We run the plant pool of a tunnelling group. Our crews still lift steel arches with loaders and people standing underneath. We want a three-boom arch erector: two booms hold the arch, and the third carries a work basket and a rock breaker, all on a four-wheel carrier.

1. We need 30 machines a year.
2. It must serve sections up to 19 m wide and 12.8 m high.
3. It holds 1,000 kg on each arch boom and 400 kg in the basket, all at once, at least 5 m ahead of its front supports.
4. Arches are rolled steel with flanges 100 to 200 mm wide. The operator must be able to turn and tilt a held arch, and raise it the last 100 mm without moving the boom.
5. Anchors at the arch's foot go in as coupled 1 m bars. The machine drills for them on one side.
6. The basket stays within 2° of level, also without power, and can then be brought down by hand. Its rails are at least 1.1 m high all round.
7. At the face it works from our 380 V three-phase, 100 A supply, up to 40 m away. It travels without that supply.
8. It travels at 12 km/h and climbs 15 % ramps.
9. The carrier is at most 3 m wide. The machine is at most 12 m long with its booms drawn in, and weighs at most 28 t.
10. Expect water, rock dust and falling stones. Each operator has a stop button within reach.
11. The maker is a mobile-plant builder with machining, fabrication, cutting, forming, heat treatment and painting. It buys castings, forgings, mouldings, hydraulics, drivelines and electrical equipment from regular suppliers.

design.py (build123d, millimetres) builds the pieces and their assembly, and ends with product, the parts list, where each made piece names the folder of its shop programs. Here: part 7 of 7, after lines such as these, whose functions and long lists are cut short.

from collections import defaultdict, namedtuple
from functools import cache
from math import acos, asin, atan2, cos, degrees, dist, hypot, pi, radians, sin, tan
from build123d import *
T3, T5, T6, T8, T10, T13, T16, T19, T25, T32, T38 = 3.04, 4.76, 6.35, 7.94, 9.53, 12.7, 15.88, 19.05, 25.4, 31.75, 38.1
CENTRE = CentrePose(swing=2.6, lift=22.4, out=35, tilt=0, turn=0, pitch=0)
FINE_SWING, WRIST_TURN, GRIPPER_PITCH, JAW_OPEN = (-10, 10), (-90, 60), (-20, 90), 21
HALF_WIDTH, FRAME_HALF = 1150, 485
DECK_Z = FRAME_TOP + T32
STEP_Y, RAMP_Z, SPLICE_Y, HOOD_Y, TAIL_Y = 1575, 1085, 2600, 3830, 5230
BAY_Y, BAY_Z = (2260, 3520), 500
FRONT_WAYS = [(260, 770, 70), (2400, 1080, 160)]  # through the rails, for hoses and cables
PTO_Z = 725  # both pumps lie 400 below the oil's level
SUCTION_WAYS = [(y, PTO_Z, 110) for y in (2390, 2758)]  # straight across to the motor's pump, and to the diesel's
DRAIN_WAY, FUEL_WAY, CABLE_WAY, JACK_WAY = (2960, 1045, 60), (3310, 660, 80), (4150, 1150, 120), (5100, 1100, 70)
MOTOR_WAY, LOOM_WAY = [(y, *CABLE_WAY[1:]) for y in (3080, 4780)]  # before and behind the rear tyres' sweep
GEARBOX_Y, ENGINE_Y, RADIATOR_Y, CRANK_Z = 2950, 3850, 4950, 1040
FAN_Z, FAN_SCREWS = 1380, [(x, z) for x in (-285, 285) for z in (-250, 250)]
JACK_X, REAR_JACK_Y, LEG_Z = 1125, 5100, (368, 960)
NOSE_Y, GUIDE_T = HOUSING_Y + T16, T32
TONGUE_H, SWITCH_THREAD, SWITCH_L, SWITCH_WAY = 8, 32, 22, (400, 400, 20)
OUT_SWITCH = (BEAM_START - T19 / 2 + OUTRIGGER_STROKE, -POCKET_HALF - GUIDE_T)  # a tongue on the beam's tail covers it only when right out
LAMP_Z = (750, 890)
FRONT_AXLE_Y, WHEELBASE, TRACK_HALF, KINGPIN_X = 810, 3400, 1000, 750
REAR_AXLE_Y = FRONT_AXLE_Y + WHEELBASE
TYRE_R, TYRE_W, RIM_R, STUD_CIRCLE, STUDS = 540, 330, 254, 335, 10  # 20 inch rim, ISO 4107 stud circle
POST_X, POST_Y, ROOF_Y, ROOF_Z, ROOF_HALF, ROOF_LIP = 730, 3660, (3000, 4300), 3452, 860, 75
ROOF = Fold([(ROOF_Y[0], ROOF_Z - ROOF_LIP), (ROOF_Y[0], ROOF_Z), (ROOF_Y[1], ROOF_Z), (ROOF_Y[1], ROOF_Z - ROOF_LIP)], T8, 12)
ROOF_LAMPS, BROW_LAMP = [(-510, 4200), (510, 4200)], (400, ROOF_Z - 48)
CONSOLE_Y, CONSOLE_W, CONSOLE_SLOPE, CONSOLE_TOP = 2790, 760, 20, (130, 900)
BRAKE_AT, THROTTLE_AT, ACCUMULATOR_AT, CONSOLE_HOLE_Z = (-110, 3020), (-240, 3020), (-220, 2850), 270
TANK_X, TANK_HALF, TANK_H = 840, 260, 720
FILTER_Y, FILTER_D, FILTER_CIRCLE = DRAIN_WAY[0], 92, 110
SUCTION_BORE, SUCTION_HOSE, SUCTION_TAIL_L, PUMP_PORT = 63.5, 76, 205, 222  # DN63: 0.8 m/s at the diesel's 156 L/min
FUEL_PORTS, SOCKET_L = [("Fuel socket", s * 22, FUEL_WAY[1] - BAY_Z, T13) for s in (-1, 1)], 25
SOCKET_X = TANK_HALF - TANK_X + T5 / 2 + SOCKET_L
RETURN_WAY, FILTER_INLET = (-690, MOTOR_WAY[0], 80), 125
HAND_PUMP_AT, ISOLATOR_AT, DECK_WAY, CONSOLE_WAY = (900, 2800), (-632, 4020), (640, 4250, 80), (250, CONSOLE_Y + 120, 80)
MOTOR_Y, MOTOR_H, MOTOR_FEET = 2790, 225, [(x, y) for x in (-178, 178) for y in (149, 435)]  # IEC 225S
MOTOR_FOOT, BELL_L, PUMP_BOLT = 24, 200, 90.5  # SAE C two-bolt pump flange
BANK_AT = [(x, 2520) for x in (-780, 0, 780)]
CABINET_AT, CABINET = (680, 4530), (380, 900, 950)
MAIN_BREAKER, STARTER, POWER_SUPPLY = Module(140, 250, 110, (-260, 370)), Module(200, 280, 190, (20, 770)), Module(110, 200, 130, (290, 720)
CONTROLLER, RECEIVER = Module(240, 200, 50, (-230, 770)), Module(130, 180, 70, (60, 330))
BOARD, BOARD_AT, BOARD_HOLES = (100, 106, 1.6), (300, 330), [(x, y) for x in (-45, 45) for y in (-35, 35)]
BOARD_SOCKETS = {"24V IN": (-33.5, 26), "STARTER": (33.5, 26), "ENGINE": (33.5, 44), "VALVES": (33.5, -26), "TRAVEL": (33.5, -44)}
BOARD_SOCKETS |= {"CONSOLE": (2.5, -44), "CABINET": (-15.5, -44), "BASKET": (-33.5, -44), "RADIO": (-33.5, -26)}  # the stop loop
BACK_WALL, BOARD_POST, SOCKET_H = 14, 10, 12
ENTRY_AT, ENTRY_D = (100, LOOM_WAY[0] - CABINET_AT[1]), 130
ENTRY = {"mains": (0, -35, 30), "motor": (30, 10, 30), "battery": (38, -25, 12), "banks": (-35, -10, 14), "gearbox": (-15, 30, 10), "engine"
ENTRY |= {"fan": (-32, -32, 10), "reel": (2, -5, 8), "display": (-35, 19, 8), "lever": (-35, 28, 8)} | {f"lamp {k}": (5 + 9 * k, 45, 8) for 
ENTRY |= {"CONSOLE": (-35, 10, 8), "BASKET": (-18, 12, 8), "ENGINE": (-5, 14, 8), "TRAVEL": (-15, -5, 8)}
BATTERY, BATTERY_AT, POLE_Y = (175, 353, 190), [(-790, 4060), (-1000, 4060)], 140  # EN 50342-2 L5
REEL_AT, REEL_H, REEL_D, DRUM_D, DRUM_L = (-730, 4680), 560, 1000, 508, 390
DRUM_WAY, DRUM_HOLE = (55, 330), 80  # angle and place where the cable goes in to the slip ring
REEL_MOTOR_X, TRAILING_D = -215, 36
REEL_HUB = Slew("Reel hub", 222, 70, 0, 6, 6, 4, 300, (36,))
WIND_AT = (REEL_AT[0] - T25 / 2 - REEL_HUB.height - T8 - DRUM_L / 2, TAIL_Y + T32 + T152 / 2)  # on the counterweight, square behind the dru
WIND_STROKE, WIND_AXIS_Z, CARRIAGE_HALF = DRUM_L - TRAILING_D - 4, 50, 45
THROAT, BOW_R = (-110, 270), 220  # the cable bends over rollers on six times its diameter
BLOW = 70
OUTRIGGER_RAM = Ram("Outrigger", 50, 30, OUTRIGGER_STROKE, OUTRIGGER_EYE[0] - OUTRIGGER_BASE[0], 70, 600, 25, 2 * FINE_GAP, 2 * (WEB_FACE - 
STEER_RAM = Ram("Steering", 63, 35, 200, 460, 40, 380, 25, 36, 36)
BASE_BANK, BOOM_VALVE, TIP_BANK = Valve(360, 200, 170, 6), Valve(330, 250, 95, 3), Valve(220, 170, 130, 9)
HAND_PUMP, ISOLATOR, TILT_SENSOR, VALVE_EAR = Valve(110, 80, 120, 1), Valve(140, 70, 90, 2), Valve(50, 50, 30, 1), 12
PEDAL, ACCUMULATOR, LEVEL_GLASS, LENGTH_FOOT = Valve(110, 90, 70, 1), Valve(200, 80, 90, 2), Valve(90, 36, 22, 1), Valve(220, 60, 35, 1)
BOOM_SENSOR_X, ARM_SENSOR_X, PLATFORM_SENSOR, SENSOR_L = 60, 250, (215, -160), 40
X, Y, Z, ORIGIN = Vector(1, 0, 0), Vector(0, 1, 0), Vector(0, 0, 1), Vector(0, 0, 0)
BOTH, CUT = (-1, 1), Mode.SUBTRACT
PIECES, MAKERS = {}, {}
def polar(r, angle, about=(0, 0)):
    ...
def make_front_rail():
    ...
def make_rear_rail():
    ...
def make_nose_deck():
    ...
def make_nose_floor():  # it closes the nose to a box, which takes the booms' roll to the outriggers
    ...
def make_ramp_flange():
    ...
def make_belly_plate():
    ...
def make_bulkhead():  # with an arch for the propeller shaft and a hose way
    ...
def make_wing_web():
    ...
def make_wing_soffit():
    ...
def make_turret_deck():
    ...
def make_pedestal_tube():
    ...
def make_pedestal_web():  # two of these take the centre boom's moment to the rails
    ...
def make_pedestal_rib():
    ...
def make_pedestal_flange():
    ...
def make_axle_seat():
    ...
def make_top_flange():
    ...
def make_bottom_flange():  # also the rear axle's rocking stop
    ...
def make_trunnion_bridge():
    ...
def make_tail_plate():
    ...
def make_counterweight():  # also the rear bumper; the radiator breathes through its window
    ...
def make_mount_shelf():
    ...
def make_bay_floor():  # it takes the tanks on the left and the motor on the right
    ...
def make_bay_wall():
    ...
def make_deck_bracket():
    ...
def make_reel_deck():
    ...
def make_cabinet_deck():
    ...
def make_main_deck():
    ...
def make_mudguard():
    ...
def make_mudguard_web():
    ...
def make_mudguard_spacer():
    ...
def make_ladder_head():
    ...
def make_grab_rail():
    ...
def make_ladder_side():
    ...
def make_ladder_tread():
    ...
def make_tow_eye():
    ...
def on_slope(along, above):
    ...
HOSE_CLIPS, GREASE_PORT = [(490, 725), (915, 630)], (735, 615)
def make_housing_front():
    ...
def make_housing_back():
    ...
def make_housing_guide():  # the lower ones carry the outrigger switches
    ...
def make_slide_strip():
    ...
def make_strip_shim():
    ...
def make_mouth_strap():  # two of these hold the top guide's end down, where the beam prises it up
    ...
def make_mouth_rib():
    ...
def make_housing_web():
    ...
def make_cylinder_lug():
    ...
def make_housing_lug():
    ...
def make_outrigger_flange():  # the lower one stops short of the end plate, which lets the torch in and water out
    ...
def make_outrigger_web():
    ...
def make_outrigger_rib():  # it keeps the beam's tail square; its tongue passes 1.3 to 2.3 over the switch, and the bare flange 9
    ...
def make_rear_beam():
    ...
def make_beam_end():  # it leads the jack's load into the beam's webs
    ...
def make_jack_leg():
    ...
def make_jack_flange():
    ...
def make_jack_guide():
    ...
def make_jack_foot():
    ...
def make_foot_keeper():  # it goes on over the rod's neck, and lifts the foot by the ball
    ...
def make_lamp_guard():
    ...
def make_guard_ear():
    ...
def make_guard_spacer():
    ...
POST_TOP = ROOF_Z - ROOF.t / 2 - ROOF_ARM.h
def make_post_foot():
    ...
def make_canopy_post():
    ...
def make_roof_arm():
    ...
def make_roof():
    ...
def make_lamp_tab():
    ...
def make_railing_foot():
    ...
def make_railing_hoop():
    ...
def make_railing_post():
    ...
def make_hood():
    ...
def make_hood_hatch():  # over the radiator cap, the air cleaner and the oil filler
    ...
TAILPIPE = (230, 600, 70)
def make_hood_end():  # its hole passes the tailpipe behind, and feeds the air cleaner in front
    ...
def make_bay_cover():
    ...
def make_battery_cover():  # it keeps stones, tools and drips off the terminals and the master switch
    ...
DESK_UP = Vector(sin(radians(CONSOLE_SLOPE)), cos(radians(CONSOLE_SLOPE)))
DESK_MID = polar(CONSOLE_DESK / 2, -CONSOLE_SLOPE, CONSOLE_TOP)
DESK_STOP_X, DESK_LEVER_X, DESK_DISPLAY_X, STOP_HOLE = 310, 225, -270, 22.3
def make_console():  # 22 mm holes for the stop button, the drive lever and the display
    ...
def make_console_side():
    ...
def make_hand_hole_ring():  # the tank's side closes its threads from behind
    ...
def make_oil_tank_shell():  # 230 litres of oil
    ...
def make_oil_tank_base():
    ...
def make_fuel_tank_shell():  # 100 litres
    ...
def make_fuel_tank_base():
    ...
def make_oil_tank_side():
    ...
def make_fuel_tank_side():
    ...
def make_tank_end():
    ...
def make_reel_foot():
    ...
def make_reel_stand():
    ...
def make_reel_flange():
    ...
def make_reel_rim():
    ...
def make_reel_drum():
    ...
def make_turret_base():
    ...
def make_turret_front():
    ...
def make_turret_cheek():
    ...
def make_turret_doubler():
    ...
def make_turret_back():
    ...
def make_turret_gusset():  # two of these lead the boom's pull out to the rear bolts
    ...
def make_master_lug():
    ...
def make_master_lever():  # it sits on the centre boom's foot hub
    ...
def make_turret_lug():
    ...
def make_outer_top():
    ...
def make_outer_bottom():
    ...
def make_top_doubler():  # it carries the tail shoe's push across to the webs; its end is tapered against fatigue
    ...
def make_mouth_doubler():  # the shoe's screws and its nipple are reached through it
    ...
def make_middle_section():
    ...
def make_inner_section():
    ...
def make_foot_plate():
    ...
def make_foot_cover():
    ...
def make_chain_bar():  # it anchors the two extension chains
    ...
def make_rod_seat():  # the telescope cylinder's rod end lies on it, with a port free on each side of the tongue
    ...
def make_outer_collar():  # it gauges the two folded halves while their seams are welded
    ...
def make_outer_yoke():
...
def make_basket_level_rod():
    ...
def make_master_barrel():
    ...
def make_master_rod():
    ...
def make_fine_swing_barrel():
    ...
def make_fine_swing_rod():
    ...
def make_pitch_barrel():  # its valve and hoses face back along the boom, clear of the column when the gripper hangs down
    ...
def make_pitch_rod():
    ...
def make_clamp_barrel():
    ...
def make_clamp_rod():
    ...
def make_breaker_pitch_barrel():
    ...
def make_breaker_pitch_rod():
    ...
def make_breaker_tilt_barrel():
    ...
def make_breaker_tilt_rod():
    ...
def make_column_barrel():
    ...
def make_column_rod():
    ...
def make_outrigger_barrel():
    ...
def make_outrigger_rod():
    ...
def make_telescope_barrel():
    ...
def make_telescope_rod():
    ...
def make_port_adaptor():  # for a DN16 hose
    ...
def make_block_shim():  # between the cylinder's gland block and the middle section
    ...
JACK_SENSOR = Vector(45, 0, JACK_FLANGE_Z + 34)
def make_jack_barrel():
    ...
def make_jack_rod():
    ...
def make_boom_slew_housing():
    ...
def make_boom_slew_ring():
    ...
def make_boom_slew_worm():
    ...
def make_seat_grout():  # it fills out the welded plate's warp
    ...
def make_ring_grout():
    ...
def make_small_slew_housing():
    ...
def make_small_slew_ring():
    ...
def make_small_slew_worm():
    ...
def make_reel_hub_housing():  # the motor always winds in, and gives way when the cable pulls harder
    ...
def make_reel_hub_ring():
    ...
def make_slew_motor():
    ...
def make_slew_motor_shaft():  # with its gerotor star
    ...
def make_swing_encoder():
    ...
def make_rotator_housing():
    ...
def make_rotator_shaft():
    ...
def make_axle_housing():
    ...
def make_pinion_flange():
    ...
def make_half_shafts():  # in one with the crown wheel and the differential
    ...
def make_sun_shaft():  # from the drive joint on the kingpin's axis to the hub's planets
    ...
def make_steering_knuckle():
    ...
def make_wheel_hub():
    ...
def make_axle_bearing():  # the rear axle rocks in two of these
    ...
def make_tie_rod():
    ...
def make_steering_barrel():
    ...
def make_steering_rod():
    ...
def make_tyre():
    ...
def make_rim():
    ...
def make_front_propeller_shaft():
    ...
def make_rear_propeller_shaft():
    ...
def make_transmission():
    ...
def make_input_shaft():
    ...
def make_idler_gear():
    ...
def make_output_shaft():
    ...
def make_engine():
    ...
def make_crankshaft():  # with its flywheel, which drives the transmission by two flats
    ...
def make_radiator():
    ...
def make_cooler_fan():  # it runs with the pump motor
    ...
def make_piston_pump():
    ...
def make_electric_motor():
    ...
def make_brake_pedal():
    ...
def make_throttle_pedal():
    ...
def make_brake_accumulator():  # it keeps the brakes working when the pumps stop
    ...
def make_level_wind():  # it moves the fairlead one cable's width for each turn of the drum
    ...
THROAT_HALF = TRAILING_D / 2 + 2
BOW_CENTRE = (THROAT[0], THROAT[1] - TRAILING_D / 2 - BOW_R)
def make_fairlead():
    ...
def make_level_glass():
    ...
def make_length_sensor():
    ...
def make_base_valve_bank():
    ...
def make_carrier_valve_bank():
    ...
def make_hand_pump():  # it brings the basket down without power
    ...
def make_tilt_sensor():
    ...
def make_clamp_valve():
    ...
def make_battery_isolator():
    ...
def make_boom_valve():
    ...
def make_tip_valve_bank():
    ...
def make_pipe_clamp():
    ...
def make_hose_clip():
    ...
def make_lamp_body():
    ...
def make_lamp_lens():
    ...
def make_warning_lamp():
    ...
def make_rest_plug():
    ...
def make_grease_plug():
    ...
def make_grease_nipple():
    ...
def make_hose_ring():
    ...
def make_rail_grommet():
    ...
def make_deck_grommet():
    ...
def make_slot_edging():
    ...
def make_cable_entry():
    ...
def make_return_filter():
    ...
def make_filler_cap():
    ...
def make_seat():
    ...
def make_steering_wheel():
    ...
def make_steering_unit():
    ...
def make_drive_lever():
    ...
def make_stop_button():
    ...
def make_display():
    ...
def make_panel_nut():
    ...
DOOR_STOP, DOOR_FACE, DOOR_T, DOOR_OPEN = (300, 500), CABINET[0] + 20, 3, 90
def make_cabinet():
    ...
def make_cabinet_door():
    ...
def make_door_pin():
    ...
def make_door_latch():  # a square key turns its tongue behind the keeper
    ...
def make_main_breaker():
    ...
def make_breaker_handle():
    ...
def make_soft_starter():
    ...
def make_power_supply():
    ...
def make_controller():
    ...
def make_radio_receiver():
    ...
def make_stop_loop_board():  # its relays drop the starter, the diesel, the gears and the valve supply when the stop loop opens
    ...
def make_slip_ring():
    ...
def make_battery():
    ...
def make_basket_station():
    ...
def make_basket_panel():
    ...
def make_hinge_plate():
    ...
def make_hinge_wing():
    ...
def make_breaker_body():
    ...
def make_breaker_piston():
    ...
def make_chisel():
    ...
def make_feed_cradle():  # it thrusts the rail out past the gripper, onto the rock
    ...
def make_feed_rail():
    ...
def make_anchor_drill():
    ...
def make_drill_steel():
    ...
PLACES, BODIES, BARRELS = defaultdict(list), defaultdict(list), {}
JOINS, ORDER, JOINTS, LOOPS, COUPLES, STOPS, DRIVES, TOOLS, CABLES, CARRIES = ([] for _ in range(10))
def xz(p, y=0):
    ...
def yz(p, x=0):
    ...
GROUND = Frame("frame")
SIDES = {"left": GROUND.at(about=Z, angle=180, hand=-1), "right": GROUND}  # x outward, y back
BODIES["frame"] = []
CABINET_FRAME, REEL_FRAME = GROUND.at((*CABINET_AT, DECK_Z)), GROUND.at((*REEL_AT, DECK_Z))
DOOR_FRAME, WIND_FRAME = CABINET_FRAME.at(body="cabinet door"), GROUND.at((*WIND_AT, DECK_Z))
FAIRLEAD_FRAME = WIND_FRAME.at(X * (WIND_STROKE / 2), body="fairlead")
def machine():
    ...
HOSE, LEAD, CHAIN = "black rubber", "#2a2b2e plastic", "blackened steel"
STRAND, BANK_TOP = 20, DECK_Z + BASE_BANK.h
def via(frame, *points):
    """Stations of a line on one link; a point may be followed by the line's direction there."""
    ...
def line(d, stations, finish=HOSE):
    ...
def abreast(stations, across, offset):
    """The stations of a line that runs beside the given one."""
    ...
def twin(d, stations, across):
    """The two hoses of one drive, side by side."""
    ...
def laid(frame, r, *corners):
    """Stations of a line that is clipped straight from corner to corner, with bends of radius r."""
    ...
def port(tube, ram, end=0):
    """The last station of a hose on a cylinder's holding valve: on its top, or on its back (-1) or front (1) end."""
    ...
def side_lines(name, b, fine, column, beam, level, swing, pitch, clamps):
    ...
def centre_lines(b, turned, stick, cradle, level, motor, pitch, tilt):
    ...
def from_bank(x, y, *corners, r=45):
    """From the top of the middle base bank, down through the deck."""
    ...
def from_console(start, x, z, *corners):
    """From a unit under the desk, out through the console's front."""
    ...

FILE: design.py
def driver_hoses(steering):
    unit, down = Vector(0, CONSOLE_Y + DESK_MID[0], DECK_Z + DESK_MID[1]), -yz(tuple(DESK_UP))
    below = lambda x, y: [unit + X * x + X.cross(down) * y + down * depth for depth in (140 + T3 / 2, 260)]
    ahead = lambda x, z: [(BRAKE_AT[0] + PEDAL.w / 2, BRAKE_AT[1] + z, DECK_Z + 30), (x, BRAKE_AT[1] + z, DECK_Z + 30), (x, BRAKE_AT[1] + z - 60, DECK_Z + 200)]
    x, y = ACCUMULATOR_AT
    charge = [(x + ACCUMULATOR.l / 2, y, DECK_Z + 40), (-35, y, DECK_Z + 40)]
    for d, start, (u, v), along in ((12, below(-20, 20), (-20, 35), 0), (12, below(20, 20), (20, 35), 0), (8, below(0, 30), (0, 45), -20), (10, charge, (-35, -25), 50)):
        line(d, from_console(start, u, v, (u, BANK_AT[1][1] + 40 + along / 2, BANK_TOP)))
    twin(10, via(GROUND, (x + 85, y + ACCUMULATOR.w / 2, DECK_Z + 32), (x + 85, BRAKE_AT[1] - PEDAL.l / 2, DECK_Z + 32)), Z)
    twin(10, from_console(below(15, -20), 35, 10, (35, 2285, BANK_TOP), (25, 2285, 840), (25, 900, 840), (370, 450, 840), (370, 450, 480)) + port(steering, STEER_RAM), X)
    line(10, from_console(ahead(-25, -15), -30, 10, (-30, 2275, BANK_TOP), (0, 2275, 860), (0, 900, 860), (250, FRONT_AXLE_Y, 860), (250, FRONT_AXLE_Y, TYRE_R + 85)))
    rear = [(35, 2350, 1120), (350, 2440, 1120), (350, 2650, 1120), (415, 2850, 1060), (415, 4060, 1060), (330, REAR_AXLE_Y, 1000), (330, REAR_AXLE_Y, 800)]
    line(10, from_console(ahead(20, 15), 35, -12, *rear) + via(GROUND.at(body="rear axle"), (250, REAR_AXLE_Y, TYRE_R + 85, -Z)))


def pump_lines():  # each pump's load-sense line and case drain
    flange, z, (y, high, _) = MOTOR_Y - BELL_L, BAY_Z + MOTOR_H, DRAIN_WAY
    line(8, from_bank(-85, 2360, (-85, 2360, 1135), (-10, 2450, 1135), (0, 2620, 1135), (0, 2660, PTO_Z + 105), (0, GEARBOX_Y - 200, PTO_Z + 105), r=30))
    line(8, from_bank(140, 2360, (140, 2360, 1030), (400, 2420, 1040), (TANK_X, flange - 140, 1040), (TANK_X, flange - 140, z + 125), r=30))
    line(20, laid(GROUND, 60, (-72, GEARBOX_Y - 90, PTO_Z), (-300, GEARBOX_Y - 90, PTO_Z), (-370, y, high), (SOCKET_X, y, high)))
    line(20, laid(GROUND, 60, (TANK_X - 72, flange - 110, z), (680, flange - 110, z), (680, 2440, 1110), (300, 2440, 1110), (330, 2700, 1130), (200, GEARBOX_Y - 90, PTO_Z), (72, GEARBOX_Y - 90, PTO_Z)))


def carrier_hoses(reel_seat, rams):
    middle, last = CABLE_WAY, JACK_WAY
    pump_y, pump_z, diesel_y = MOTOR_Y - BELL_L - PUMP_PORT, BAY_Z + MOTOR_H, GEARBOX_Y + 30 - PUMP_PORT
    for (y, z, _), inlet in zip(SUCTION_WAYS, ((TANK_X - 70, pump_y, pump_z), (-70, diesel_y, PTO_Z))):
        across = [(FRAME_HALF, y, z, X)] * (inlet[0] > 0)
        line(SUCTION_HOSE, via(GROUND, (SOCKET_X + SUCTION_TAIL_L, y, z, X), *across, (*inlet, X)))
    for _, dy, *_ in FUEL_PORTS:  # feed and return
        y, z, x = FUEL_WAY[0] + dy, FUEL_WAY[1], -300 - dy / 2
        line(12, laid(GROUND, 50, (SOCKET_X, y, z), (x, y, z), (x, 3780, z), (x, 3780, 1060), (x, 4050 + dy, 1060), (-170, 4050 + dy, 1060)))
    line(45, laid(GROUND, 140, (0, ENGINE_Y + 760, 1570), (0, ENGINE_Y + 760, 1730), (0, RADIATOR_Y - 70, 1730)))  # coolant
    line(45, via(GROUND, (-125, ENGINE_Y + 830, 975), (-125, RADIATOR_Y - 70, 975)))
    x, z, d = TAILPIPE
    line(d, via(GROUND, (x, ENGINE_Y + 680, 1740, Y), (x, RADIATOR_Y - 50, DECK_Z + z, Y), (x, TAIL_Y + T32, DECK_Z + z, Y)), "steel")
    twin(12, via(GROUND, (HAND_PUMP_AT[0], HAND_PUMP_AT[1] - HAND_PUMP.w / 2, DECK_Z + 40), (HAND_PUMP_AT[0], BANK_AT[2][1] + BASE_BANK.w / 2, DECK_Z + 40)), X)
    way_y, way_z, _ = FRONT_WAYS[1]
    line(28, from_bank(0, 2320, (0, 2320, PTO_Z + 60), (0, diesel_y - 42, PTO_Z + 60), r=85))
    line(28, from_bank(160, 2320, (160, 2320, way_z), (400, way_y, way_z), (TANK_X + 48, way_y - 20, way_z), (TANK_X + 48, pump_y, pump_z + 85), r=85))
    line(32, from_bank(-170, 2320, (-170, 2320, 960), (-40, 2440, 800), (-40, 2660, 800), (-415, 2860, 1000), (-415, RADIATOR_Y, 1000), (-300, RADIATOR_Y, 1000), r=100))
    (y, z, _), inlet = MOTOR_WAY, Vector(-TANK_X, FILTER_Y, BAY_Z + T8 + TANK_H + FILTER_INLET)
    riser = Vector(*RETURN_WAY[:2], inlet.Z)
    line(32, laid(GROUND, 100, (-300, RADIATOR_Y, 1045), (-415, RADIATOR_Y, 1045), (-415, 3450, 1045), (-330, y, z), (riser.X, y, z), riser, inlet + (riser - inlet).normalized() * (FILTER_D / 2 - 1.5)))
    twin(20, laid(GROUND, 75, (200, GEARBOX_Y + 610, 1000), (380, GEARBOX_Y + 610, 1000), (380, RADIATOR_Y, 1000), (300, RADIATOR_Y, 1000)), Z)  # converter oil
    pump_lines()
    driver_hoses(rams["front steering"])
    for (side, frame), s in zip(SIDES.items(), BOTH):
        for y, d, finish in ((-60, 28, HOSE), (-15, 8, HOSE), (40, 32, HOSE), (80, 12, LEAD)):
            line(d, via(frame, *[(x, BANK_AT[2][1] + y, DECK_Z + 60) for x in (BASE_BANK.l / 2, BANK_AT[2][0] - BASE_BANK.l / 2)]), finish)
        forward = lambda x, z, *more: from_bank(s * x, 2290 + (830 - z) * 0.6, (s * x, 2290 + (830 - z) * 0.6, z), (s * x, 900, z), *map(frame.point, more))
        y, z, _ = FRONT_WAYS[0]
        leg = frame.at(X * JACK_X, body=f"{side} outrigger")
        out = forward(60, 830, (300, 600, 800), (300, y, z), (560, y, z))
        loop = out + via(frame, (700, 165, 790), (880, 95, 745, X)) + via(leg, (-135, 80, 800, Z), (-215, 60, 855, -X), (-295, 35, 935, Z), (-200, 10, JACK_SENSOR.Z + 5, X))  # the loop pays out the outrigger's stroke
        gauge = [(20, 65, JACK_SENSOR.Z + 12, X), (125, 35, JACK_SENSOR.Z + 8), (*(JACK_SENSOR + X * SENSOR_L), -X)]
        twin(12, loop + via(leg, (-45, 0, JACK_SENSOR.Z, X)), X)
        line(6, abreast(loop, X, 16 * s) + via(leg, *gauge), LEAD)
        outlet = xz(on_slope(OUT_SWITCH[0] - 6, OUT_SWITCH[1] - SWITCH_L + 6))
        line(6, forward(40, 810, (120, 450, 810), (120, 420, 560), xz(SWITCH_WAY, 330), xz(SWITCH_WAY), outlet), LEAD)
        twin(10, forward(65, 790, (95, 480, 790), (95, 300, 620), (95, 180, 620)) + via(frame, (110, 70, 620), (220, 5, 625)) + port(rams[f"{side} outrigger"], OUTRIGGER_RAM, -1), X)
        clips = [(x, -NOSE_Y - 16, z, X) for x, z in HOSE_CLIPS]
        out = via(frame, (80, -50, 630), (110, -115, 712), (200, -NOSE_Y - 32, 705), *clips)
        line(14, forward(25, 772, (70, 500, 772), (70, 320, 590), (70, 60, 590)) + out + via(leg, (-100, -150, 500), (0, -140, 420), (95, -135, 540, Z), (110, -140, LAMP_Z[1] - 60, Z), (62, -140, LAMP_Z[1], -X)), LEAD)
        line(8, via(leg, (30, -140, LAMP_Z[0] + 45), (30, -140, LAMP_Z[1] - 45)), LEAD)
        back = lambda x, z, *more: from_bank(s * x, 2350, (s * x, 2350, z), (s * (x + 250), 2440, z), *[(s * p[0], *p[1:]) for p in more])
        aft = back(125, 1175, (375, 2620, 1175), (425, 2800, 1240), (425, 4950, 1240), (380, *last[:2]), (700, *last[:2]), (850, last[0], JACK_SENSOR.Z), (JACK_X - 150, last[0], JACK_SENSOR.Z))
        rear_leg = frame.at((JACK_X, REAR_JACK_Y))
        twin(12, aft + via(rear_leg, (-45, 0, JACK_SENSOR.Z, X)), X)
        line(6, abreast(aft, X, 16 * s) + via(rear_leg, *gauge), LEAD)
        if side == "left":
            twin(12, back(95, 1150, (360, 2800, 1150), (360, *middle[:2]), (640, *middle[:2]), (640, 4250, 1230), (640, 4250, 1500)) + via(reel_seat, (REEL_MOTOR_X, -45, -100, Y)), X)
            twin(10, back(100, 1120, (350, 2620, 1120), (425, 2800, 1085), (425, 4550, 1085), (330, 4690, 1085), (330, 4690, 480)) + port(rams["rear steering"], STEER_RAM), X)


def wiring(reel):
    d, turns, (angle, z) = TRAILING_D, 8, DRUM_WAY
    bow = via(FAIRLEAD_FRAME, *[(*yz(polar(BOW_R + d / 2, a, BOW_CENTRE)), yz(polar(1, a + 90))) for a in (6, 34, 62, 90)])
    wound = [(*polar((DRUM_D + d) / 2 + 4, 45 * k), T8 + THROAT_HALF + (k - 4) * (d + 1) / 8, Vector(polar(1, 45 * k + 90))) for k in range(4, 8 * turns + 1)]
    inward = [(*polar(310, 28), T8 + z, Vector(polar(1, 125))), (*polar((DRUM_D - T6) / 2, angle), T8 + z, Vector(polar(1, angle + 132))), (*polar(130, 95), z - 10)]
    line(d, bow + via(reel, *wound, *inward, (0, 0, 60, -Z), (0, 0, 40 - T25 - REEL_HUB.height, -Z)), "yellow plastic")
    way_y = CABLE_WAY[0]
    gland = CABINET_FRAME.point(ENTRY_AT)

    def terminal(module, side, offset=0):
        return CABINET_FRAME.point((BACK_WALL + 25, module.at[0] + offset, module.at[1] + side * module.h / 2))

    def socket(name):
        y, z = BOARD_SOCKETS[name]
        return CABINET_FRAME.point((BACK_WALL + BOARD_POST + BOARD[2] + SOCKET_H, BOARD_AT[0] + y, BOARD_AT[1] + z))

    def lane(name, y):
        """Every cable from the cabinet goes in through the rail behind the tyre, and keeps its place in the loom."""
        dx, dy, _ = ENTRY[name]
        return Vector(345 - dy, y, LOOM_WAY[1] - dx)

    def from_cabinet(name, module, *corners):
        dx, dy, d = ENTRY[name]
        way = gland + (dx, dy, 0)
        if module:
            start = terminal(module, -1, dy)
            inside = via(GROUND, (*start, -Z), *[(start.X + 130, start.Y, start.Z - 150)] * (module.at[1] > 500))
        else:
            inside = via(GROUND, (*socket(name), X))
        inboard = lane(name, way.Y)
        line(d, inside + laid(GROUND, 3.2 * d, way + Z * 30, (way.X, way.Y, inboard.Z), inboard, *corners), LEAD)

    def under_desk(x, depth):
        end = Vector(x, CONSOLE_Y + DESK_MID[0], DECK_Z + DESK_MID[1]) - yz(tuple(DESK_UP)) * (depth - T3 / 2)
        return end - yz(tuple(DESK_UP)) * 120, end

    def to_left(name, x, z, along):
        """Across the frame under the engine's fan, forward, and out through the left rail."""
        start = lane(name, LOOM_WAY[0] + ENTRY[name][1])
        return (start.X, start.Y, z), (-x, start.Y, z), (-x, start.Y, start.Z), (-x, way_y + along, start.Z)

    from_cabinet("mains", MAIN_BREAKER, *to_left("mains", 370, 800, 25), (-660, way_y + 25, 1150), (-640, 4265, 1270), (-620, 4270, DECK_Z + REEL_H), (-650, REEL_AT[1] - 108, DECK_Z + REEL_H))
    from_cabinet("reel", CONTROLLER, *to_left("reel", 320, 840, 0), (-650, way_y, 1170), (-660, 4245, 1250), (-660, 4245, DECK_Z + REEL_H), (-690, REEL_AT[1] - 108, DECK_Z + REEL_H))
    x, y, z = -690, REEL_AT[1] + 360, DECK_Z + WIND_AXIS_Z
    line(8, laid(GROUND, 40, (x, REEL_AT[1] + 108, DECK_Z + REEL_H), (x, y, DECK_Z + REEL_H), (x, y, z), (x, WIND_AT[1] - 35, z)), LEAD)  # on to the level wind
    from_cabinet("motor", STARTER, lane("motor", MOTOR_WAY[0]), (TANK_X, *MOTOR_WAY[:2]), (TANK_X, MOTOR_WAY[0], BAY_Z + MOTOR_H + 270))
    from_cabinet("fan", STARTER, lane("fan", RADIATOR_Y + 230), (0, RADIATOR_Y + 230, FAN_Z), (0, RADIATOR_Y + 180, FAN_Z))
    for name, module, x in (("banks", CONTROLLER, 80), ("BASKET", None, 62)):
        from_cabinet(name, module, lane(name, 2440), (x, 2350, 1150), (x, 2350, BANK_TOP + 70), (x + 15, BANK_AT[1][1] - 30, BANK_TOP + 70), (x + 15, BANK_AT[1][1] - 30, BANK_TOP))
    for k, (name, module, x, depth) in enumerate((("CONSOLE", None, DESK_STOP_X, 47), ("display", CONTROLLER, DESK_DISPLAY_X, 25), ("lever", CONTROLLER, DESK_LEVER_X, 30))):
        from_cabinet(name, module, lane(name, 3000), (260 - 9 * k, CONSOLE_WAY[1], 1200), (260 - 9 * k, CONSOLE_WAY[1], DECK_Z + 400), *under_desk(x, depth))
    x, y = THROTTLE_AT
    line(6, laid(GROUND, 20, (x - PEDAL.w / 2, y, DECK_Z + 30), (-340, y, DECK_Z + 30), (-340, y - 60, DECK_Z + 500), *under_desk(DESK_DISPLAY_X - 7, 25)), LEAD)
    for name, module, z in (("gearbox", CONTROLLER, 1140), ("TRAVEL", None, 1100)):
        from_cabinet(name, module, lane(name, 3700), (305, GEARBOX_Y + 500, z), (260, GEARBOX_Y + 500, z))
    for name, module, y in (("engine", CONTROLLER, 4130), ("ENGINE", None, 4200)):
        from_cabinet(name, module, lane(name, y), (170, y, 1110))
    for k, (x, y) in enumerate([*ROOF_LAMPS, (BROW_LAMP[0], ROOF_Y[0])]):
        name, s, brow = f"lamp {k}", 1 if x > 0 else -1, y < POST_Y
        inside = [lane(name, 4000), (290, 3790, 1270), (-290, 3790, 1270), (-400, way_y - 20, 1190)] if x < 0 else [lane(name, way_y - 20)]
        rail = [(s * 520, way_y - 20, Vector(inside[-1]).Z), (s * 520, 4000, 1140 - 9 * k), (s * 520, POST_Y, 1140 - 9 * k), (s * POST_X, POST_Y, 1200)]
        lamp = (x, y + 10 - ROOF.t / 2, BROW_LAMP[1]) if brow else (x + 62 * s, y - 45, ROOF_Z - 98)
        from_cabinet(name, CONTROLLER, *inside, *rail, (s * POST_X, POST_Y, POST_TOP - 50), (s * POST_X, lamp[1] + 200 * brow, POST_TOP - 50), *[(x, y + 100, lamp[2])] * brow, lamp)

    (near, y), (far, _), top = *BATTERY_AT, DECK_Z + BATTERY[2]
    switch = Vector(*ISOLATOR_AT, DECK_Z + ISOLATOR.h)

    def strap(a, b, finish):
        a, b = Vector(a), Vector(b)
        line(14, laid(GROUND, 45, a, (a.X, a.Y, top + 50), (b.X, b.Y, top + 50), b), finish)

    def to_engine(p, dx, finish):
        down = [(p[0], p[1], top + 70), (dx - 640, 4230, top + 70), (dx - 640, 4230, 1190 + dx), (-520, way_y, 1185), (-280, 4100 + dx, 1200)]
        line(14, laid(GROUND, 43, p, *down), finish)

    strap((near, y + POLE_Y, top), (far, y + POLE_Y, top), LEAD)
    strap((near, y - POLE_Y, top), switch - Y * 35, "red plastic")
    to_engine(tuple(switch + Y * 20), 12, "red plastic")
    to_engine((far, y - POLE_Y, top), -12, LEAD)
    feed = switch + Y * 50
    from_cabinet("battery", POWER_SUPPLY, *to_left("battery", 335, 860, -15), (-615, way_y - 15, 1115), (-615, 4250, 1200), (-615, 4250, top), (feed.X, feed.Y, top), feed)

    # Earth: from the incoming cable's green and yellow core to the cabinet, its door and the frame.
    earth, studs = "#8fbf2a plastic", [(BACK_WALL, s * 400, 150) for s in BOTH]
    core = terminal(MAIN_BREAKER, -1, -60) - CABINET_FRAME.point(ORIGIN)
    line(8, laid(CABINET_FRAME, 25, core, (core.X, core.Y, 190), (90, *studs[0][1:]), studs[0]), earth)
    line(6, via(CABINET_FRAME, (*studs[1], X), (200, 410, 80, X)) + via(DOOR_FRAME, (DOOR_FACE - DOOR_T, 410, 240, X)), earth)
    line(8, laid(CABINET_FRAME, 25, (160, -CABINET[1] / 2, 60), (160, -CABINET[1] / 2 - 90, 60), (160, -CABINET[1] / 2 - 90, 0)), earth)
    for start, end, rise, d in ((terminal(MAIN_BREAKER, 1, 25), terminal(STARTER, -1, -70), 67, 20), (terminal(MAIN_BREAKER, 1, 58), terminal(POWER_SUPPLY, -1, 40), 28, 8)):
        line(d, laid(GROUND, 3.2 * d, start, start + Z * rise, (end.X, end.Y, start.Z + rise), end), LEAD)
    for start, way, offset in ((terminal(RECEIVER, 1, -40), Z, 80), (terminal(POWER_SUPPLY, -1, -45), -Z, 100)):
        line(8, via(GROUND, (*start, way)) + via(CABINET_FRAME, (140 + offset, -20, 540, -Y)) + via(GROUND, (*terminal(CONTROLLER, -1, offset), Z)), LEAD)

    def to_board(name, out, *corners):
        end = socket(name)
        line(6, laid(GROUND, 20, *corners, (end.X + out, end.Y, corners[-1].Z), end + X * out, end), LEAD)

    for name, module, out in (("24V IN", POWER_SUPPLY, 70), ("STARTER", STARTER, 90), ("RADIO", RECEIVER, 70), ("VALVES", CONTROLLER, 90)):
        to_board(name, out, terminal(module, -1, -20), terminal(module, -1, -20) - Z * (out - 10))
    line(6, via(GROUND, (*socket("CABINET"), X)) + via(CABINET_FRAME, (160, 380, 200), (280, 425, 330, Z)) + via(DOOR_FRAME, (290, 370, 470), (DOOR_FACE - 47, *DOOR_STOP, X)), LEAD)


def hoses(reel, booms, heads):
    centre_lines(booms["centre"], *heads["centre"])
    for name in SIDES:
        side_lines(name, booms[name], *heads[name])
    carrier_hoses(reel[1], BARRELS)
    wiring(reel[0])


def copies(name, maker):
    return [place * maker() for place in PLACES[name]]


def both_booms(**axes):
    return {f"{side} {axis.replace('_', ' ')}": value for side in SIDES for axis, value in axes.items()}


if __name__ == "__main__":
    hoses(*machine())
    assembly = Compound(children=[
        *copies("Front rail", make_front_rail),  # Front rail
        *copies("Rear rail", make_rear_rail),  # Rear rail
        *copies("Nose deck", make_nose_deck),  # Nose deck
        *copies("Nose floor", make_nose_floor),  # Nose floor
        *copies("Ramp flange", make_ramp_flange),  # Ramp flange
        *copies("Belly plate", make_belly_plate),  # Belly plate
        *copies("Bulkhead", make_bulkhead),  # Bulkhead
        *copies("Wing web", make_wing_web),  # Wing web
        *copies("Wing soffit", make_wing_soffit),  # Wing soffit
        *copies("Turret deck", make_turret_deck),  # Turret deck
        *copies("Pedestal tube", make_pedestal_tube),  # Pedestal tube
        *copies("Pedestal web", make_pedestal_web),  # Pedestal web
        *copies("Pedestal rib", make_pedestal_rib),  # Pedestal rib
        *copies("Pedestal flange", make_pedestal_flange),  # Pedestal flange
        *copies("Axle seat", make_axle_seat),  # Axle seat
        *copies("Top flange", make_top_flange),  # Top flange
        *copies("Bottom flange", make_bottom_flange),  # Bottom flange
        *copies("Trunnion bridge", make_trunnion_bridge),  # Trunnion bridge
        *copies("Tail plate", make_tail_plate),  # Tail plate
        *copies("Counterweight", make_counterweight),  # Counterweight
        *copies("Mount shelf", make_mount_shelf),  # Mount shelf
        *copies("Bay floor", make_bay_floor),  # Bay floor
        *copies("Bay wall", make_bay_wall),  # Bay wall
        *copies("Deck bracket", make_deck_bracket),  # Deck bracket
        *copies("Reel deck", make_reel_deck),  # Reel deck
        *copies("Cabinet deck", make_cabinet_deck),  # Cabinet deck
        *copies("Main deck", make_main_deck),  # Main deck
        *copies("Mudguard", make_mudguard),  # Mudguard
        *copies("Mudguard web", make_mudguard_web),  # Mudguard web
        *copies("Mudguard spacer", make_mudguard_spacer),  # Mudguard spacer
        *copies("Ladder head", make_ladder_head),  # Ladder head
        *copies("Grab rail", make_grab_rail),  # Grab rail
        *copies("Ladder side", make_ladder_side),  # Ladder side
        *copies("Ladder tread", make_ladder_tread),  # Ladder tread
        *copies("Tow eye", make_tow_eye),  # Tow eye
        *copies("Housing front", make_housing_front),  # Housing front
        *copies("Housing back", make_housing_back),  # Housing back
        *copies("Housing guide", make_housing_guide),  # Housing guide
        *copies("Slide strip", make_slide_strip),  # Slide strip
        *copies("Strip shim", make_strip_shim),  # Strip shim
        *copies("Mouth strap", make_mouth_strap),  # Mouth strap
        *copies("Mouth rib", make_mouth_rib),  # Mouth rib
        *copies("Housing web", make_housing_web),  # Housing web
        *copies("Cylinder lug", make_cylinder_lug),  # Cylinder lug
        *copies("Housing lug", make_housing_lug),  # Housing lug
        *copies("Outrigger flange", make_outrigger_flange),  # Outrigger flange
        *copies("Outrigger web", make_outrigger_web),  # Outrigger web

        *copies("Outrigger rib", make_outrigger_rib),  # Outrigger rib
        *copies("Rear beam", make_rear_beam),  # Rear beam
        *copies("Beam end", make_beam_end),  # Beam end
        *copies("Jack leg", make_jack_leg),  # Jack leg
        *copies("Jack flange", make_jack_flange),  # Jack flange
        *copies("Jack guide", make_jack_guide),  # Jack guide
        *copies("Jack foot", make_jack_foot),  # Jack foot
        *copies("Foot keeper", make_foot_keeper),  # Foot keeper
        *copies("Lamp guard", make_lamp_guard),  # Lamp guard
        *copies("Guard ear", make_guard_ear),  # Guard ear
        *copies("Guard spacer", make_guard_spacer),  # Guard spacer
        *copies("Post foot", make_post_foot),  # Post foot
        *copies("Canopy post", make_canopy_post),  # Canopy post
        *copies("Roof arm", make_roof_arm),  # Roof arm
        *copies("Roof", make_roof),  # Roof
        *copies("Lamp tab", make_lamp_tab),  # Lamp tab
        *copies("Railing foot", make_railing_foot),  # Railing foot
        *copies("Railing hoop", make_railing_hoop),  # Railing hoop
        *copies("Railing post", make_railing_post),  # Railing post
        *copies("Hood", make_hood),  # Hood
        *copies("Hood hatch", make_hood_hatch),  # Hood hatch
        *copies("Hood end", make_hood_end),  # Hood end
        *copies("Bay cover", make_bay_cover),  # Bay cover
        *copies("Battery cover", make_battery_cover),  # Battery cover
        *copies("Console", make_console),  # Console
        *copies("Console side", make_console_side),  # Console side
        *copies("Hand hole ring", make_hand_hole_ring),  # Hand hole ring
        *copies("Oil tank shell", make_oil_tank_shell),  # Oil tank shell
        *copies("Oil tank base", make_oil_tank_base),  # Oil tank base
        *copies("Fuel tank shell", make_fuel_tank_shell),  # Fuel tank shell
        *copies("Fuel tank base", make_fuel_tank_base),  # Fuel tank base
        *copies("Oil tank side", make_oil_tank_side),  # Oil tank side
        *copies("Fuel tank side", make_fuel_tank_side),  # Fuel tank side
        *copies("Tank end", make_tank_end),  # Tank end
        *copies("Reel foot", make_reel_foot),  # Reel foot
        *copies("Reel stand", make_reel_stand),  # Reel stand
        *copies("Reel flange", make_reel_flange),  # Reel flange
        *copies("Reel rim", make_reel_rim),  # Reel rim
        *copies("Reel drum", make_reel_drum),  # Reel drum
        *copies("Turret base", make_turret_base),  # Turret base
        *copies("Turret front", make_turret_front),  # Turret front
        *copies("Turret cheek", make_turret_cheek),  # Turret cheek
        *copies("Turret doubler", make_turret_doubler),  # Turret doubler
        *copies("Turret back", make_turret_back),  # Turret back
        *copies("Turret gusset", make_turret_gusset),  # Turret gusset
        *copies("Master lug", make_master_lug),  # Master lug
        *copies("Master lever", make_master_lever),  # Master lever
        *copies("Turret lug", make_turret_lug),  # Turret lug
        *copies("Outer top", make_outer_top),  # Outer top
        *copies("Outer bottom", make_outer_bottom),  # Outer bottom
        *copies("Top doubler", make_top_doubler),  # Top doubler
        *copies("Mouth doubler", make_mouth_doubler),  # Mouth doubler
        *copies("Middle section", make_middle_section),  # Middle section
        *copies("Inner section", make_inner_section),  # Inner section
        *copies("Foot plate", make_foot_plate),  # Foot plate
        *copies("Foot cover", make_foot_cover),  # Foot cover
        *copies("Chain bar", make_chain_bar),  # Chain bar
        *copies("Rod seat", make_rod_seat),  # Rod seat
        *copies("Outer collar", make_outer_collar),  # Outer collar
        *copies("Outer yoke", make_outer_yoke),  # Outer yoke
        *copies("Middle yoke", make_middle_yoke),  # Middle yoke
        *copies("Middle collar", make_middle_collar),  # Middle collar
        *copies("Outer retainer", make_outer_retainer),  # Outer retainer
        *copies("Middle retainer", make_middle_retainer),  # Middle retainer
        *copies("Lug seat", make_lug_seat),  # Lug seat
        *copies("Boom lug", make_boom_lug),  # Boom lug
        *copies("Lug cover", make_lug_cover),  # Lug cover
        *copies("Chain anchor", make_chain_anchor),  # Chain anchor
        *copies("Chain slide", make_chain_slide),  # Chain slide
        *copies("Hose saddle", make_hose_saddle),  # Hose saddle
        *copies("Saddle cheek", make_saddle_cheek),  # Saddle cheek
        *copies("Screw pad", make_screw_pad),  # Screw pad
        *copies("Outer shoe", make_outer_shoe),  # Outer shoe
        *copies("Middle shoe", make_middle_shoe),  # Middle shoe
        *copies("Outer shim", make_outer_shim),  # Outer shim
        *copies("Middle shim", make_middle_shim),  # Middle shim
        *copies("Inner tail shim", make_inner_tail_shim),  # Inner tail shim
        *copies("Shoe stop", make_shoe_stop),  # Shoe stop
        *copies("Guide shim", make_guide_shim),  # Guide shim
        *copies("Tail shim", make_tail_shim),  # Tail shim
        *copies("Guide pad", make_guide_pad),  # Guide pad
        *copies("Tail pad", make_tail_pad),  # Tail pad
        *copies("Nose pad", make_nose_pad),  # Nose pad
        *copies("Sheave lug", make_sheave_lug),  # Sheave lug
        *copies("Tail bar", make_tail_bar),  # Tail bar
        *copies("Chain yoke", make_chain_yoke),  # Chain yoke
        *copies("Nose sheave", make_nose_sheave),  # Nose sheave
        *copies("Return sheave", make_return_sheave),  # Return sheave
        *copies("Head plate", make_head_plate),  # Head plate
        *copies("Trunnion boss", make_trunnion_boss),  # Trunnion boss
        *copies("Basket head plate", make_basket_head_plate),  # Basket head plate
        *copies("Head cap", make_head_cap),  # Head cap
        *copies("Head web", make_head_web),  # Head web
        *copies("Arm side", make_arm_side),  # Arm side
        *copies("Arm belly", make_arm_belly),  # Arm belly
        *copies("Arm wall", make_arm_wall),  # Arm wall
        *copies("Arm rib", make_arm_rib),  # Arm rib
        *copies("Arm back", make_arm_back),  # Arm back
        *copies("Arm deck", make_arm_deck),  # Arm deck
        *copies("Arm top", make_arm_top),  # Arm top
        *copies("Arm lug", make_arm_lug),  # Arm lug
        *copies("Knuckle lever", make_knuckle_lever),  # Knuckle lever
        *copies("Knuckle plate", make_knuckle_plate),  # Knuckle plate
        *copies("Knuckle web", make_knuckle_web),  # Knuckle web
        *copies("Knuckle face", make_knuckle_face),  # Knuckle face
        *copies("Column foot", make_column_foot),  # Column foot
        *copies("Column yoke", make_column_yoke),  # Column yoke
        *copies("Rotator shim", make_rotator_shim),  # Rotator shim
        *copies("Column tube", make_column_tube),  # Column tube
        *copies("Column band", make_column_band),  # Column band
        *copies("Column collar", make_column_collar),  # Column collar
        *copies("Column liner", make_column_liner),  # Column liner
        *copies("Liner shim", make_liner_shim),  # Liner shim
        *copies("Mast tube", make_mast_tube),  # Mast tube
        *copies("Mast flange", make_mast_flange),  # Mast flange
        *copies("Mast cap", make_mast_cap),  # Mast cap
        *copies("Gooseneck", make_gooseneck),  # Gooseneck
        *copies("Gripper beam", make_gripper_beam),  # Gripper beam
        *copies("Beam cap", make_beam_cap),  # Beam cap
        *copies("Beam spacer", make_beam_spacer),  # Beam spacer
        *copies("Beam bracket", make_beam_bracket),  # Beam bracket
        *copies("Root cover", make_root_cover),  # Root cover
        *copies("Beam lug", make_beam_lug),  # Beam lug
        *copies("Rib rest", make_rib_rest),  # Rib rest
        *copies("Rest cap", make_rest_cap),  # Rest cap
        *copies("Rest strip", make_rest_strip),  # Rest strip
        *copies("Clamp cheek", make_clamp_cheek),  # Clamp cheek
        *copies("Front jaw", make_front_jaw),  # Front jaw
        *copies("Rear jaw", make_rear_jaw),  # Rear jaw
        *copies("Lamp arm", make_lamp_arm),  # Lamp arm
        *copies("Feed arm", make_feed_arm),  # Feed arm
        *copies("Feed bed", make_feed_bed),  # Feed bed
        *copies("Feed seat", make_feed_seat),  # Feed seat
        *copies("Platform side", make_platform_side),  # Platform side
        *copies("Platform pan", make_platform_pan),  # Platform pan
        *copies("Platform top", make_platform_top),  # Platform top
        *copies("Platform front", make_platform_front),  # Platform front
        *copies("Platform lug", make_platform_lug),  # Platform lug
        *copies("Platform cap", make_platform_cap),  # Platform cap
        *copies("Seat base", make_seat_base),  # Seat base
        *copies("Seat cheek", make_seat_cheek),  # Seat cheek
        *copies("Seat flange", make_seat_flange),  # Seat flange
        *copies("Seat top", make_seat_top),  # Seat top
        *copies("Basket floor", make_basket_floor),  # Basket floor
        *copies("Basket post", make_basket_post),  # Basket post
        *copies("Basket bar", make_basket_bar),  # Basket bar
        *copies("Top rail", make_top_rail),  # Top rail
        *copies("Mid rail", make_mid_rail),  # Mid rail
        *copies("Toe board", make_toe_board),  # Toe board
        *copies("Gate", make_gate),  # Gate
        *copies("Harness eye", make_harness_eye),  # Harness eye
        *copies("Hose guide", make_hose_guide),  # Hose guide
        *copies("Stick side", make_stick_side),  # Stick side
        *copies("Stick front", make_stick_front),  # Stick front
        *copies("Stick back", make_stick_back),  # Stick back
        *copies("Heel cover", make_heel_cover),  # Heel cover
        *copies("Stick rib", make_stick_rib),  # Stick rib
        *copies("Cradle plate", make_cradle_plate),  # Cradle plate
        *copies("Tilt eye pin", make_tilt_eye_pin),  # Tilt eye pin
        *copies("Foot pin", make_foot_pin),  # Foot pin
        *copies("Lift base pin", make_lift_base_pin),  # Lift base pin
        *copies("Lift eye pin", make_lift_eye_pin),  # Lift eye pin
        *copies("Level pin", make_level_pin),  # Level pin
        *copies("Level eye pin", make_level_eye_pin),  # Level eye pin
        *copies("Platform pin", make_platform_pin),  # Platform pin
        *copies("Trunnion pin", make_trunnion_pin),  # Trunnion pin
        *copies("Knuckle pin", make_knuckle_pin),  # Knuckle pin
        *copies("Pitch pin", make_pitch_pin),  # Pitch pin
        *copies("Return pin", make_return_pin),  # Return pin
        *copies("Neck pin", make_neck_pin),  # Neck pin
        *copies("Stick pin", make_stick_pin),  # Stick pin
        *copies("Fork pin", make_fork_pin),  # Fork pin
        *copies("Column pin", make_column_pin),  # Column pin
        *copies("Jaw pin", make_jaw_pin),  # Jaw pin
        *copies("Clamp pin", make_clamp_pin),  # Clamp pin
        *copies("Flag 25", make_flag_25),  # Flag 25
        *copies("Flag 35", make_flag_35),  # Flag 35
        *copies("Flag 50", make_flag_50),  # Flag 50
        *copies("Flag 70", make_flag_70),  # Flag 70
        *copies("Flag 80", make_flag_80),  # Flag 80
        *copies("Foot hub", make_foot_hub),  # Foot hub
        *copies("Level hub", make_level_hub),  # Level hub
        *copies("Knuckle hub", make_knuckle_hub),  # Knuckle hub
        *copies("Pitch hub", make_pitch_hub),  # Pitch hub
        *copies("Stick hub", make_stick_hub),  # Stick hub
        *copies("Cradle hub", make_cradle_hub),  # Cradle hub
        *copies("Jaw hub", make_jaw_hub),  # Jaw hub
        *copies("Bush 25", make_bush_25),  # Bush 25
        *copies("Bush 50", make_bush_50),  # Bush 50
        *copies("Bush 80", make_bush_80),  # Bush 80
        *copies("Washer 50", make_washer_50),  # Washer 50
        *copies("Washer 80", make_washer_80),  # Washer 80
        *copies("Bolt M6x16", make_bolt_m6x16),  # Bolt M6x16
        *copies("Bolt M8x20", make_bolt_m8x20),  # Bolt M8x20
        *copies("Bolt M8x40", make_bolt_m8x40),  # Bolt M8x40
        *copies("Bolt M10x16", make_bolt_m10x16),  # Bolt M10x16
        *copies("Bolt M10x20", make_bolt_m10x20),  # Bolt M10x20
        *copies("Bolt M10x30", make_bolt_m10x30),  # Bolt M10x30
        *copies("Bolt M12x25", make_bolt_m12x25),  # Bolt M12x25
        *copies("Bolt M12x35", make_bolt_m12x35),  # Bolt M12x35
        *copies("Bolt M16x40", make_bolt_m16x40),  # Bolt M16x40
        *copies("Bolt M16x60", make_bolt_m16x60),  # Bolt M16x60
        *copies("Bolt M16x100", make_bolt_m16x100),  # Bolt M16x100
        *copies("Bolt M16x140", make_bolt_m16x140),  # Bolt M16x140
        *copies("Bolt M20x50", make_bolt_m20x50),  # Bolt M20x50
        *copies("Bolt M20x60", make_bolt_m20x60),  # Bolt M20x60
        *copies("Bolt M20x180", make_bolt_m20x180),  # Bolt M20x180
        *copies("Race screw", make_race_screw),  # Race screw
        *copies("Filler screw", make_filler_screw),  # Filler screw
        *copies("Board screw", make_board_screw),  # Board screw
        *copies("Pad screw", make_pad_screw),  # Pad screw
        *copies("Cover screw", make_cover_screw),  # Cover screw
        *copies("Nut M16", make_nut_m16),  # Nut M16
        *copies("Wheel nut", make_wheel_nut),  # Wheel nut
        *copies("Sheave bush", make_sheave_bush),  # Sheave bush
        *copies("Chain clevis", make_chain_clevis),  # Chain clevis
        *copies("Chain adjuster", make_chain_adjuster),  # Chain adjuster
        *copies("Pressure sensor", make_pressure_sensor),  # Pressure sensor
        *copies("Outrigger switch", make_outrigger_switch),  # Outrigger switch
        *copies("Oil socket", make_oil_socket),  # Oil socket
        *copies("Suction socket", make_suction_socket),  # Suction socket
        *copies("Suction tail", make_suction_tail),  # Suction tail
        *copies("Fuel socket", make_fuel_socket),  # Fuel socket
        *copies("Drain plug", make_drain_plug),  # Drain plug
        *copies("Hand hole cover", make_hand_hole_cover),  # Hand hole cover
        *copies("Lift barrel", make_lift_barrel),  # Lift barrel
        *copies("Lift rod", make_lift_rod),  # Lift rod
        *copies("Level barrel", make_level_barrel),  # Level barrel
        *copies("Level rod", make_level_rod),  # Level rod
        *copies("Basket level barrel", make_basket_level_barrel),  # Basket level barrel
        *copies("Basket level rod", make_basket_level_rod),  # Basket level rod
        *copies("Master barrel", make_master_barrel),  # Master barrel
        *copies("Master rod", make_master_rod),  # Master rod
        *copies("Fine swing barrel", make_fine_swing_barrel),  # Fine swing barrel
        *copies("Fine swing rod", make_fine_swing_rod),  # Fine swing rod
        *copies("Pitch barrel", make_pitch_barrel),  # Pitch barrel
        *copies("Pitch rod", make_pitch_rod),  # Pitch rod
        *copies("Clamp barrel", make_clamp_barrel),  # Clamp barrel
        *copies("Clamp rod", make_clamp_rod),  # Clamp rod
        *copies("Breaker pitch barrel", make_breaker_pitch_barrel),  # Breaker pitch barrel
        *copies("Breaker pitch rod", make_breaker_pitch_rod),  # Breaker pitch rod
        *copies("Breaker tilt barrel", make_breaker_tilt_barrel),  # Breaker tilt barrel
        *copies("Breaker tilt rod", make_breaker_tilt_rod),  # Breaker tilt rod
        *copies("Column barrel", make_column_barrel),  # Column barrel
        *copies("Column rod", make_column_rod),  # Column rod
        *copies("Outrigger barrel", make_outrigger_barrel),  # Outrigger barrel
        *copies("Outrigger rod", make_outrigger_rod),  # Outrigger rod
        *copies("Telescope barrel", make_telescope_barrel),  # Telescope barrel
        *copies("Telescope rod", make_telescope_rod),  # Telescope rod
        *copies("Port adaptor", make_port_adaptor),  # Port adaptor
        *copies("Block shim", make_block_shim),  # Block shim
        *copies("Jack barrel", make_jack_barrel),  # Jack barrel
        *copies("Jack rod", make_jack_rod),  # Jack rod
        *copies("Boom slew housing", make_boom_slew_housing),  # Boom slew housing
        *copies("Boom slew ring", make_boom_slew_ring),  # Boom slew ring
        *copies("Boom slew worm", make_boom_slew_worm),  # Boom slew worm
        *copies("Seat grout", make_seat_grout),  # Seat grout
        *copies("Ring grout", make_ring_grout),  # Ring grout
        *copies("Small slew housing", make_small_slew_housing),  # Small slew housing
        *copies("Small slew ring", make_small_slew_ring),  # Small slew ring
        *copies("Small slew worm", make_small_slew_worm),  # Small slew worm
        *copies("Reel hub housing", make_reel_hub_housing),  # Reel hub housing
        *copies("Reel hub ring", make_reel_hub_ring),  # Reel hub ring
        *copies("Slew motor", make_slew_motor),  # Slew motor
        *copies("Slew motor shaft", make_slew_motor_shaft),  # Slew motor shaft
        *copies("Swing encoder", make_swing_encoder),  # Swing encoder
        *copies("Rotator housing", make_rotator_housing),  # Rotator housing
        *copies("Rotator shaft", make_rotator_shaft),  # Rotator shaft
        *copies("Axle housing", make_axle_housing),  # Axle housing
        *copies("Pinion flange", make_pinion_flange),  # Pinion flange
        *copies("Half shafts", make_half_shafts),  # Half shafts
        *copies("Sun shaft", make_sun_shaft),  # Sun shaft
        *copies("Steering knuckle", make_steering_knuckle),  # Steering knuckle
        *copies("Wheel hub", make_wheel_hub),  # Wheel hub
        *copies("Axle bearing", make_axle_bearing),  # Axle bearing
        *copies("Tie rod", make_tie_rod),  # Tie rod
        *copies("Steering barrel", make_steering_barrel),  # Steering barrel
        *copies("Steering rod", make_steering_rod),  # Steering rod
        *copies("Tyre", make_tyre),  # Tyre
        *copies("Rim", make_rim),  # Rim
        *copies("Front propeller shaft", make_front_propeller_shaft),  # Front propeller shaft
        *copies("Rear propeller shaft", make_rear_propeller_shaft),  # Rear propeller shaft
        *copies("Transmission", make_transmission),  # Transmission
        *copies("Input shaft", make_input_shaft),  # Input shaft
        *copies("Idler gear", make_idler_gear),  # Idler gear
        *copies("Output shaft", make_output_shaft),  # Output shaft
        *copies("Engine", make_engine),  # Engine
        *copies("Crankshaft", make_crankshaft),  # Crankshaft
        *copies("Radiator", make_radiator),  # Radiator
        *copies("Cooler fan", make_cooler_fan),  # Cooler fan
        *copies("Piston pump", make_piston_pump),  # Piston pump
        *copies("Electric motor", make_electric_motor),  # Electric motor
        *copies("Brake pedal", make_brake_pedal),  # Brake pedal
        *copies("Throttle pedal", make_throttle_pedal),  # Throttle pedal
        *copies("Brake accumulator", make_brake_accumulator),  # Brake accumulator
        *copies("Fairlead", make_fairlead),  # Fairlead
        *copies("Level wind", make_level_wind),  # Level wind
        *copies("Level glass", make_level_glass),  # Level glass
        *copies("Length sensor", make_length_sensor),  # Length sensor
        *copies("Base valve bank", make_base_valve_bank),  # Base valve bank
        *copies("Carrier valve bank", make_carrier_valve_bank),  # Carrier valve bank
        *copies("Hand pump", make_hand_pump),  # Hand pump
        *copies("Tilt sensor", make_tilt_sensor),  # Tilt sensor
        *copies("Clamp valve", make_clamp_valve),  # Clamp valve
        *copies("Battery isolator", make_battery_isolator),  # Battery isolator
        *copies("Boom valve", make_boom_valve),  # Boom valve
        *copies("Tip valve bank", make_tip_valve_bank),  # Tip valve bank
        *copies("Pipe clamp", make_pipe_clamp),  # Pipe clamp
        *copies("Hose clip", make_hose_clip),  # Hose clip
        *copies("Lamp body", make_lamp_body),  # Lamp body
        *copies("Lamp lens", make_lamp_lens),  # Lamp lens
        *copies("Warning lamp", make_warning_lamp),  # Warning lamp
        *copies("Rest plug", make_rest_plug),  # Rest plug
        *copies("Grease plug", make_grease_plug),  # Grease plug
        *copies("Grease nipple", make_grease_nipple),  # Grease nipple
        *copies("Hose ring", make_hose_ring),  # Hose ring
        *copies("Rail grommet", make_rail_grommet),  # Rail grommet
        *copies("Deck grommet", make_deck_grommet),  # Deck grommet
        *copies("Slot edging", make_slot_edging),  # Slot edging
        *copies("Cable entry", make_cable_entry),  # Cable entry
        *copies("Return filter", make_return_filter),  # Return filter
        *copies("Filler cap", make_filler_cap),  # Filler cap
        *copies("Seat", make_seat),  # Seat
        *copies("Steering wheel", make_steering_wheel),  # Steering wheel
        *copies("Steering unit", make_steering_unit),  # Steering unit
        *copies("Drive lever", make_drive_lever),  # Drive lever
        *copies("Stop button", make_stop_button),  # Stop button
        *copies("Display", make_display),  # Display
        *copies("Panel nut", make_panel_nut),  # Panel nut
        *copies("Cabinet", make_cabinet),  # Cabinet
        *copies("Cabinet door", make_cabinet_door),  # Cabinet door
        *copies("Door pin", make_door_pin),  # Door pin
        *copies("Door latch", make_door_latch),  # Door latch
        *copies("Main breaker", make_main_breaker),  # Main breaker
        *copies("Breaker handle", make_breaker_handle),  # Breaker handle
        *copies("Soft starter", make_soft_starter),  # Soft starter
        *copies("Power supply", make_power_supply),  # Power supply
        *copies("Controller", make_controller),  # Controller
        *copies("Radio receiver", make_radio_receiver),  # Radio receiver
        *copies("Stop loop board", make_stop_loop_board),  # Stop loop board
        *copies("Slip ring", make_slip_ring),  # Slip ring
        *copies("Battery", make_battery),  # Battery
        *copies("Basket station", make_basket_station),  # Basket station
        *copies("Basket panel", make_basket_panel),  # Basket panel
        *copies("Hinge plate", make_hinge_plate),  # Hinge plate
        *copies("Hinge wing", make_hinge_wing),  # Hinge wing
        *copies("Breaker body", make_breaker_body),  # Breaker body
        *copies("Breaker piston", make_breaker_piston),  # Breaker piston
        *copies("Chisel", make_chisel),  # Chisel
        *copies("Feed rail", make_feed_rail),  # Feed rail
        *copies("Feed cradle", make_feed_cradle),  # Feed cradle
        *copies("Anchor drill", make_anchor_drill),  # Anchor drill
        *copies("Drill steel", make_drill_steel),  # Drill steel
    ])

    product = {
        "name": "three-boom tunnel arch erector",
        "yearly": 30,

        "pieces": PIECES,  # screws from M8 up are class 10.9, and all are fitted with medium thread lock
        "bodies": BODIES,
        "joins": JOINS,  # the welds are MAG fillets
        "joints": JOINTS,
        "loops": LOOPS,
        "couples": COUPLES,
        "stops": STOPS,
        "drives": DRIVES,
        # With jacks down and outriggers out, all three payloads may be held in a section 19 m wide and 12.8 m high, up to 5.6 m
        #   ahead of the front jacks; it would tip at 8.1 m, and with no payload at no reach. The controller keeps the booms
        #   within the limit by their sensors and the lift pressures. Until both outrigger switches and all four jacks' pressure
        #   sensors report, it allows only empty booms, drawn in. It also keeps the left gripper and the drill apart; the operator
        #   keeps the booms apart by sight. The ranges are each joint's own, without these limits
        "tools": TOOLS,
        "carries": CARRIES,
        # 380 V 3~ and earth, 100 A: trailing cable 4 x 35 mm2 on the reel, slip ring, main breaker, soft starter, 37 kW pump
        #   motor (72 A) and cooler fan (2 A). The earth core is bonded to the cabinet, its door, the frame and the motors.
        #   While the cable is out the controller allows only first gear, and the reel's cam switch ends travel at the last turns.
        #   The main breaker is switched, reset and padlocked by its handle on the shut door.
        # 24 V, 40 A: power supply or alternator, two batteries behind a master switch and a 60 A fuse, controller; one 24 V and
        #   CAN loom runs to the display, drive lever and throttle, the three banks on the deck, each boom's valve and tip bank,
        #   the basket station, the engine, the transmission and all lamps. Each boom's swing encoder and lift pressure sensor
        #   plug into its deck bank, its tilt, stroke and length sensors into its boom valve, and its head's tilt, fine swing, wrist,
        #   column and pitch sensors and the drill's home switches into its tip bank, as do the basket turn's encoder and the breaker's two stroke sensors; the outrigger
        #   switches and the jacks' pressure sensors plug into the middle deck bank.
        #   The reel's lead serves the slip ring's turn encoder and the level wind (4 A) that follows it.
        # Stop loop, 24 V, 60 mA: buttons on the console, the cabinet and the basket station (a pair of its own in the centre
        #   boom's loom) and the radio's contact, each on its own socket, in series with the stop loop board's two relays. Their
        #   contacts feed the starter's coil, the diesel's run relay, the gear solenoids' relay and the valve supply relay: a stop
        #   ends both pumps' drive, selects neutral and lets the parking brake's spring apply it.
        # Oil, 210 bar, 105 L/min on mains and 156 on diesel, drawn through flooded DN63 suction hoses:
        #   either pump, each with its load-sense line and case drain, feeds the deck banks, which
        #   work the swing motors and lift cylinders; the middle one also works jacks, outriggers, rear steering and reel. Its
        #   priority valve feeds the steering unit and the brake accumulators, which need no current. Each boom valve works its
        #   telescope, and each tip bank its head's drives, the breaker and the basket turn at 100 bar. The master cylinder keeps the basket level
        #   within 1.5 degrees, also when the hand pump lowers it. All oil returns through the cooler and the filter.
        "cables": CABLES,
        "order": ORDER,
        "show": [
            {"move": {**{entry["joint"]: 0 for entry in DRIVES}, **both_booms(upper_clamp=JAW_OPEN, lower_clamp=JAW_OPEN, pitch=-20), "breaker pitch": 50, "breaker tilt": 12, "basket turn": 20}, "seconds": 1.5},
            {"move": {**both_booms(upper_clamp=0, lower_clamp=0), "breaker blow": BLOW}, "seconds": 0.5},
            {"move": {**both_booms(swing=6, lift=24, level=-24, telescope=700), "centre lift": 18, "centre level": -18, "centre swing": -CENTRE.swing, "centre telescope": 700, "breaker blow": 0}, "seconds": 2.8},
            {"move": both_booms(wrist=-25, column=130, fine_swing=5, pitch=0), "seconds": 1.2},
        ],
        "spec": {"grams": 22_000_000, "volts": 380, "watts": 37_000},
    }
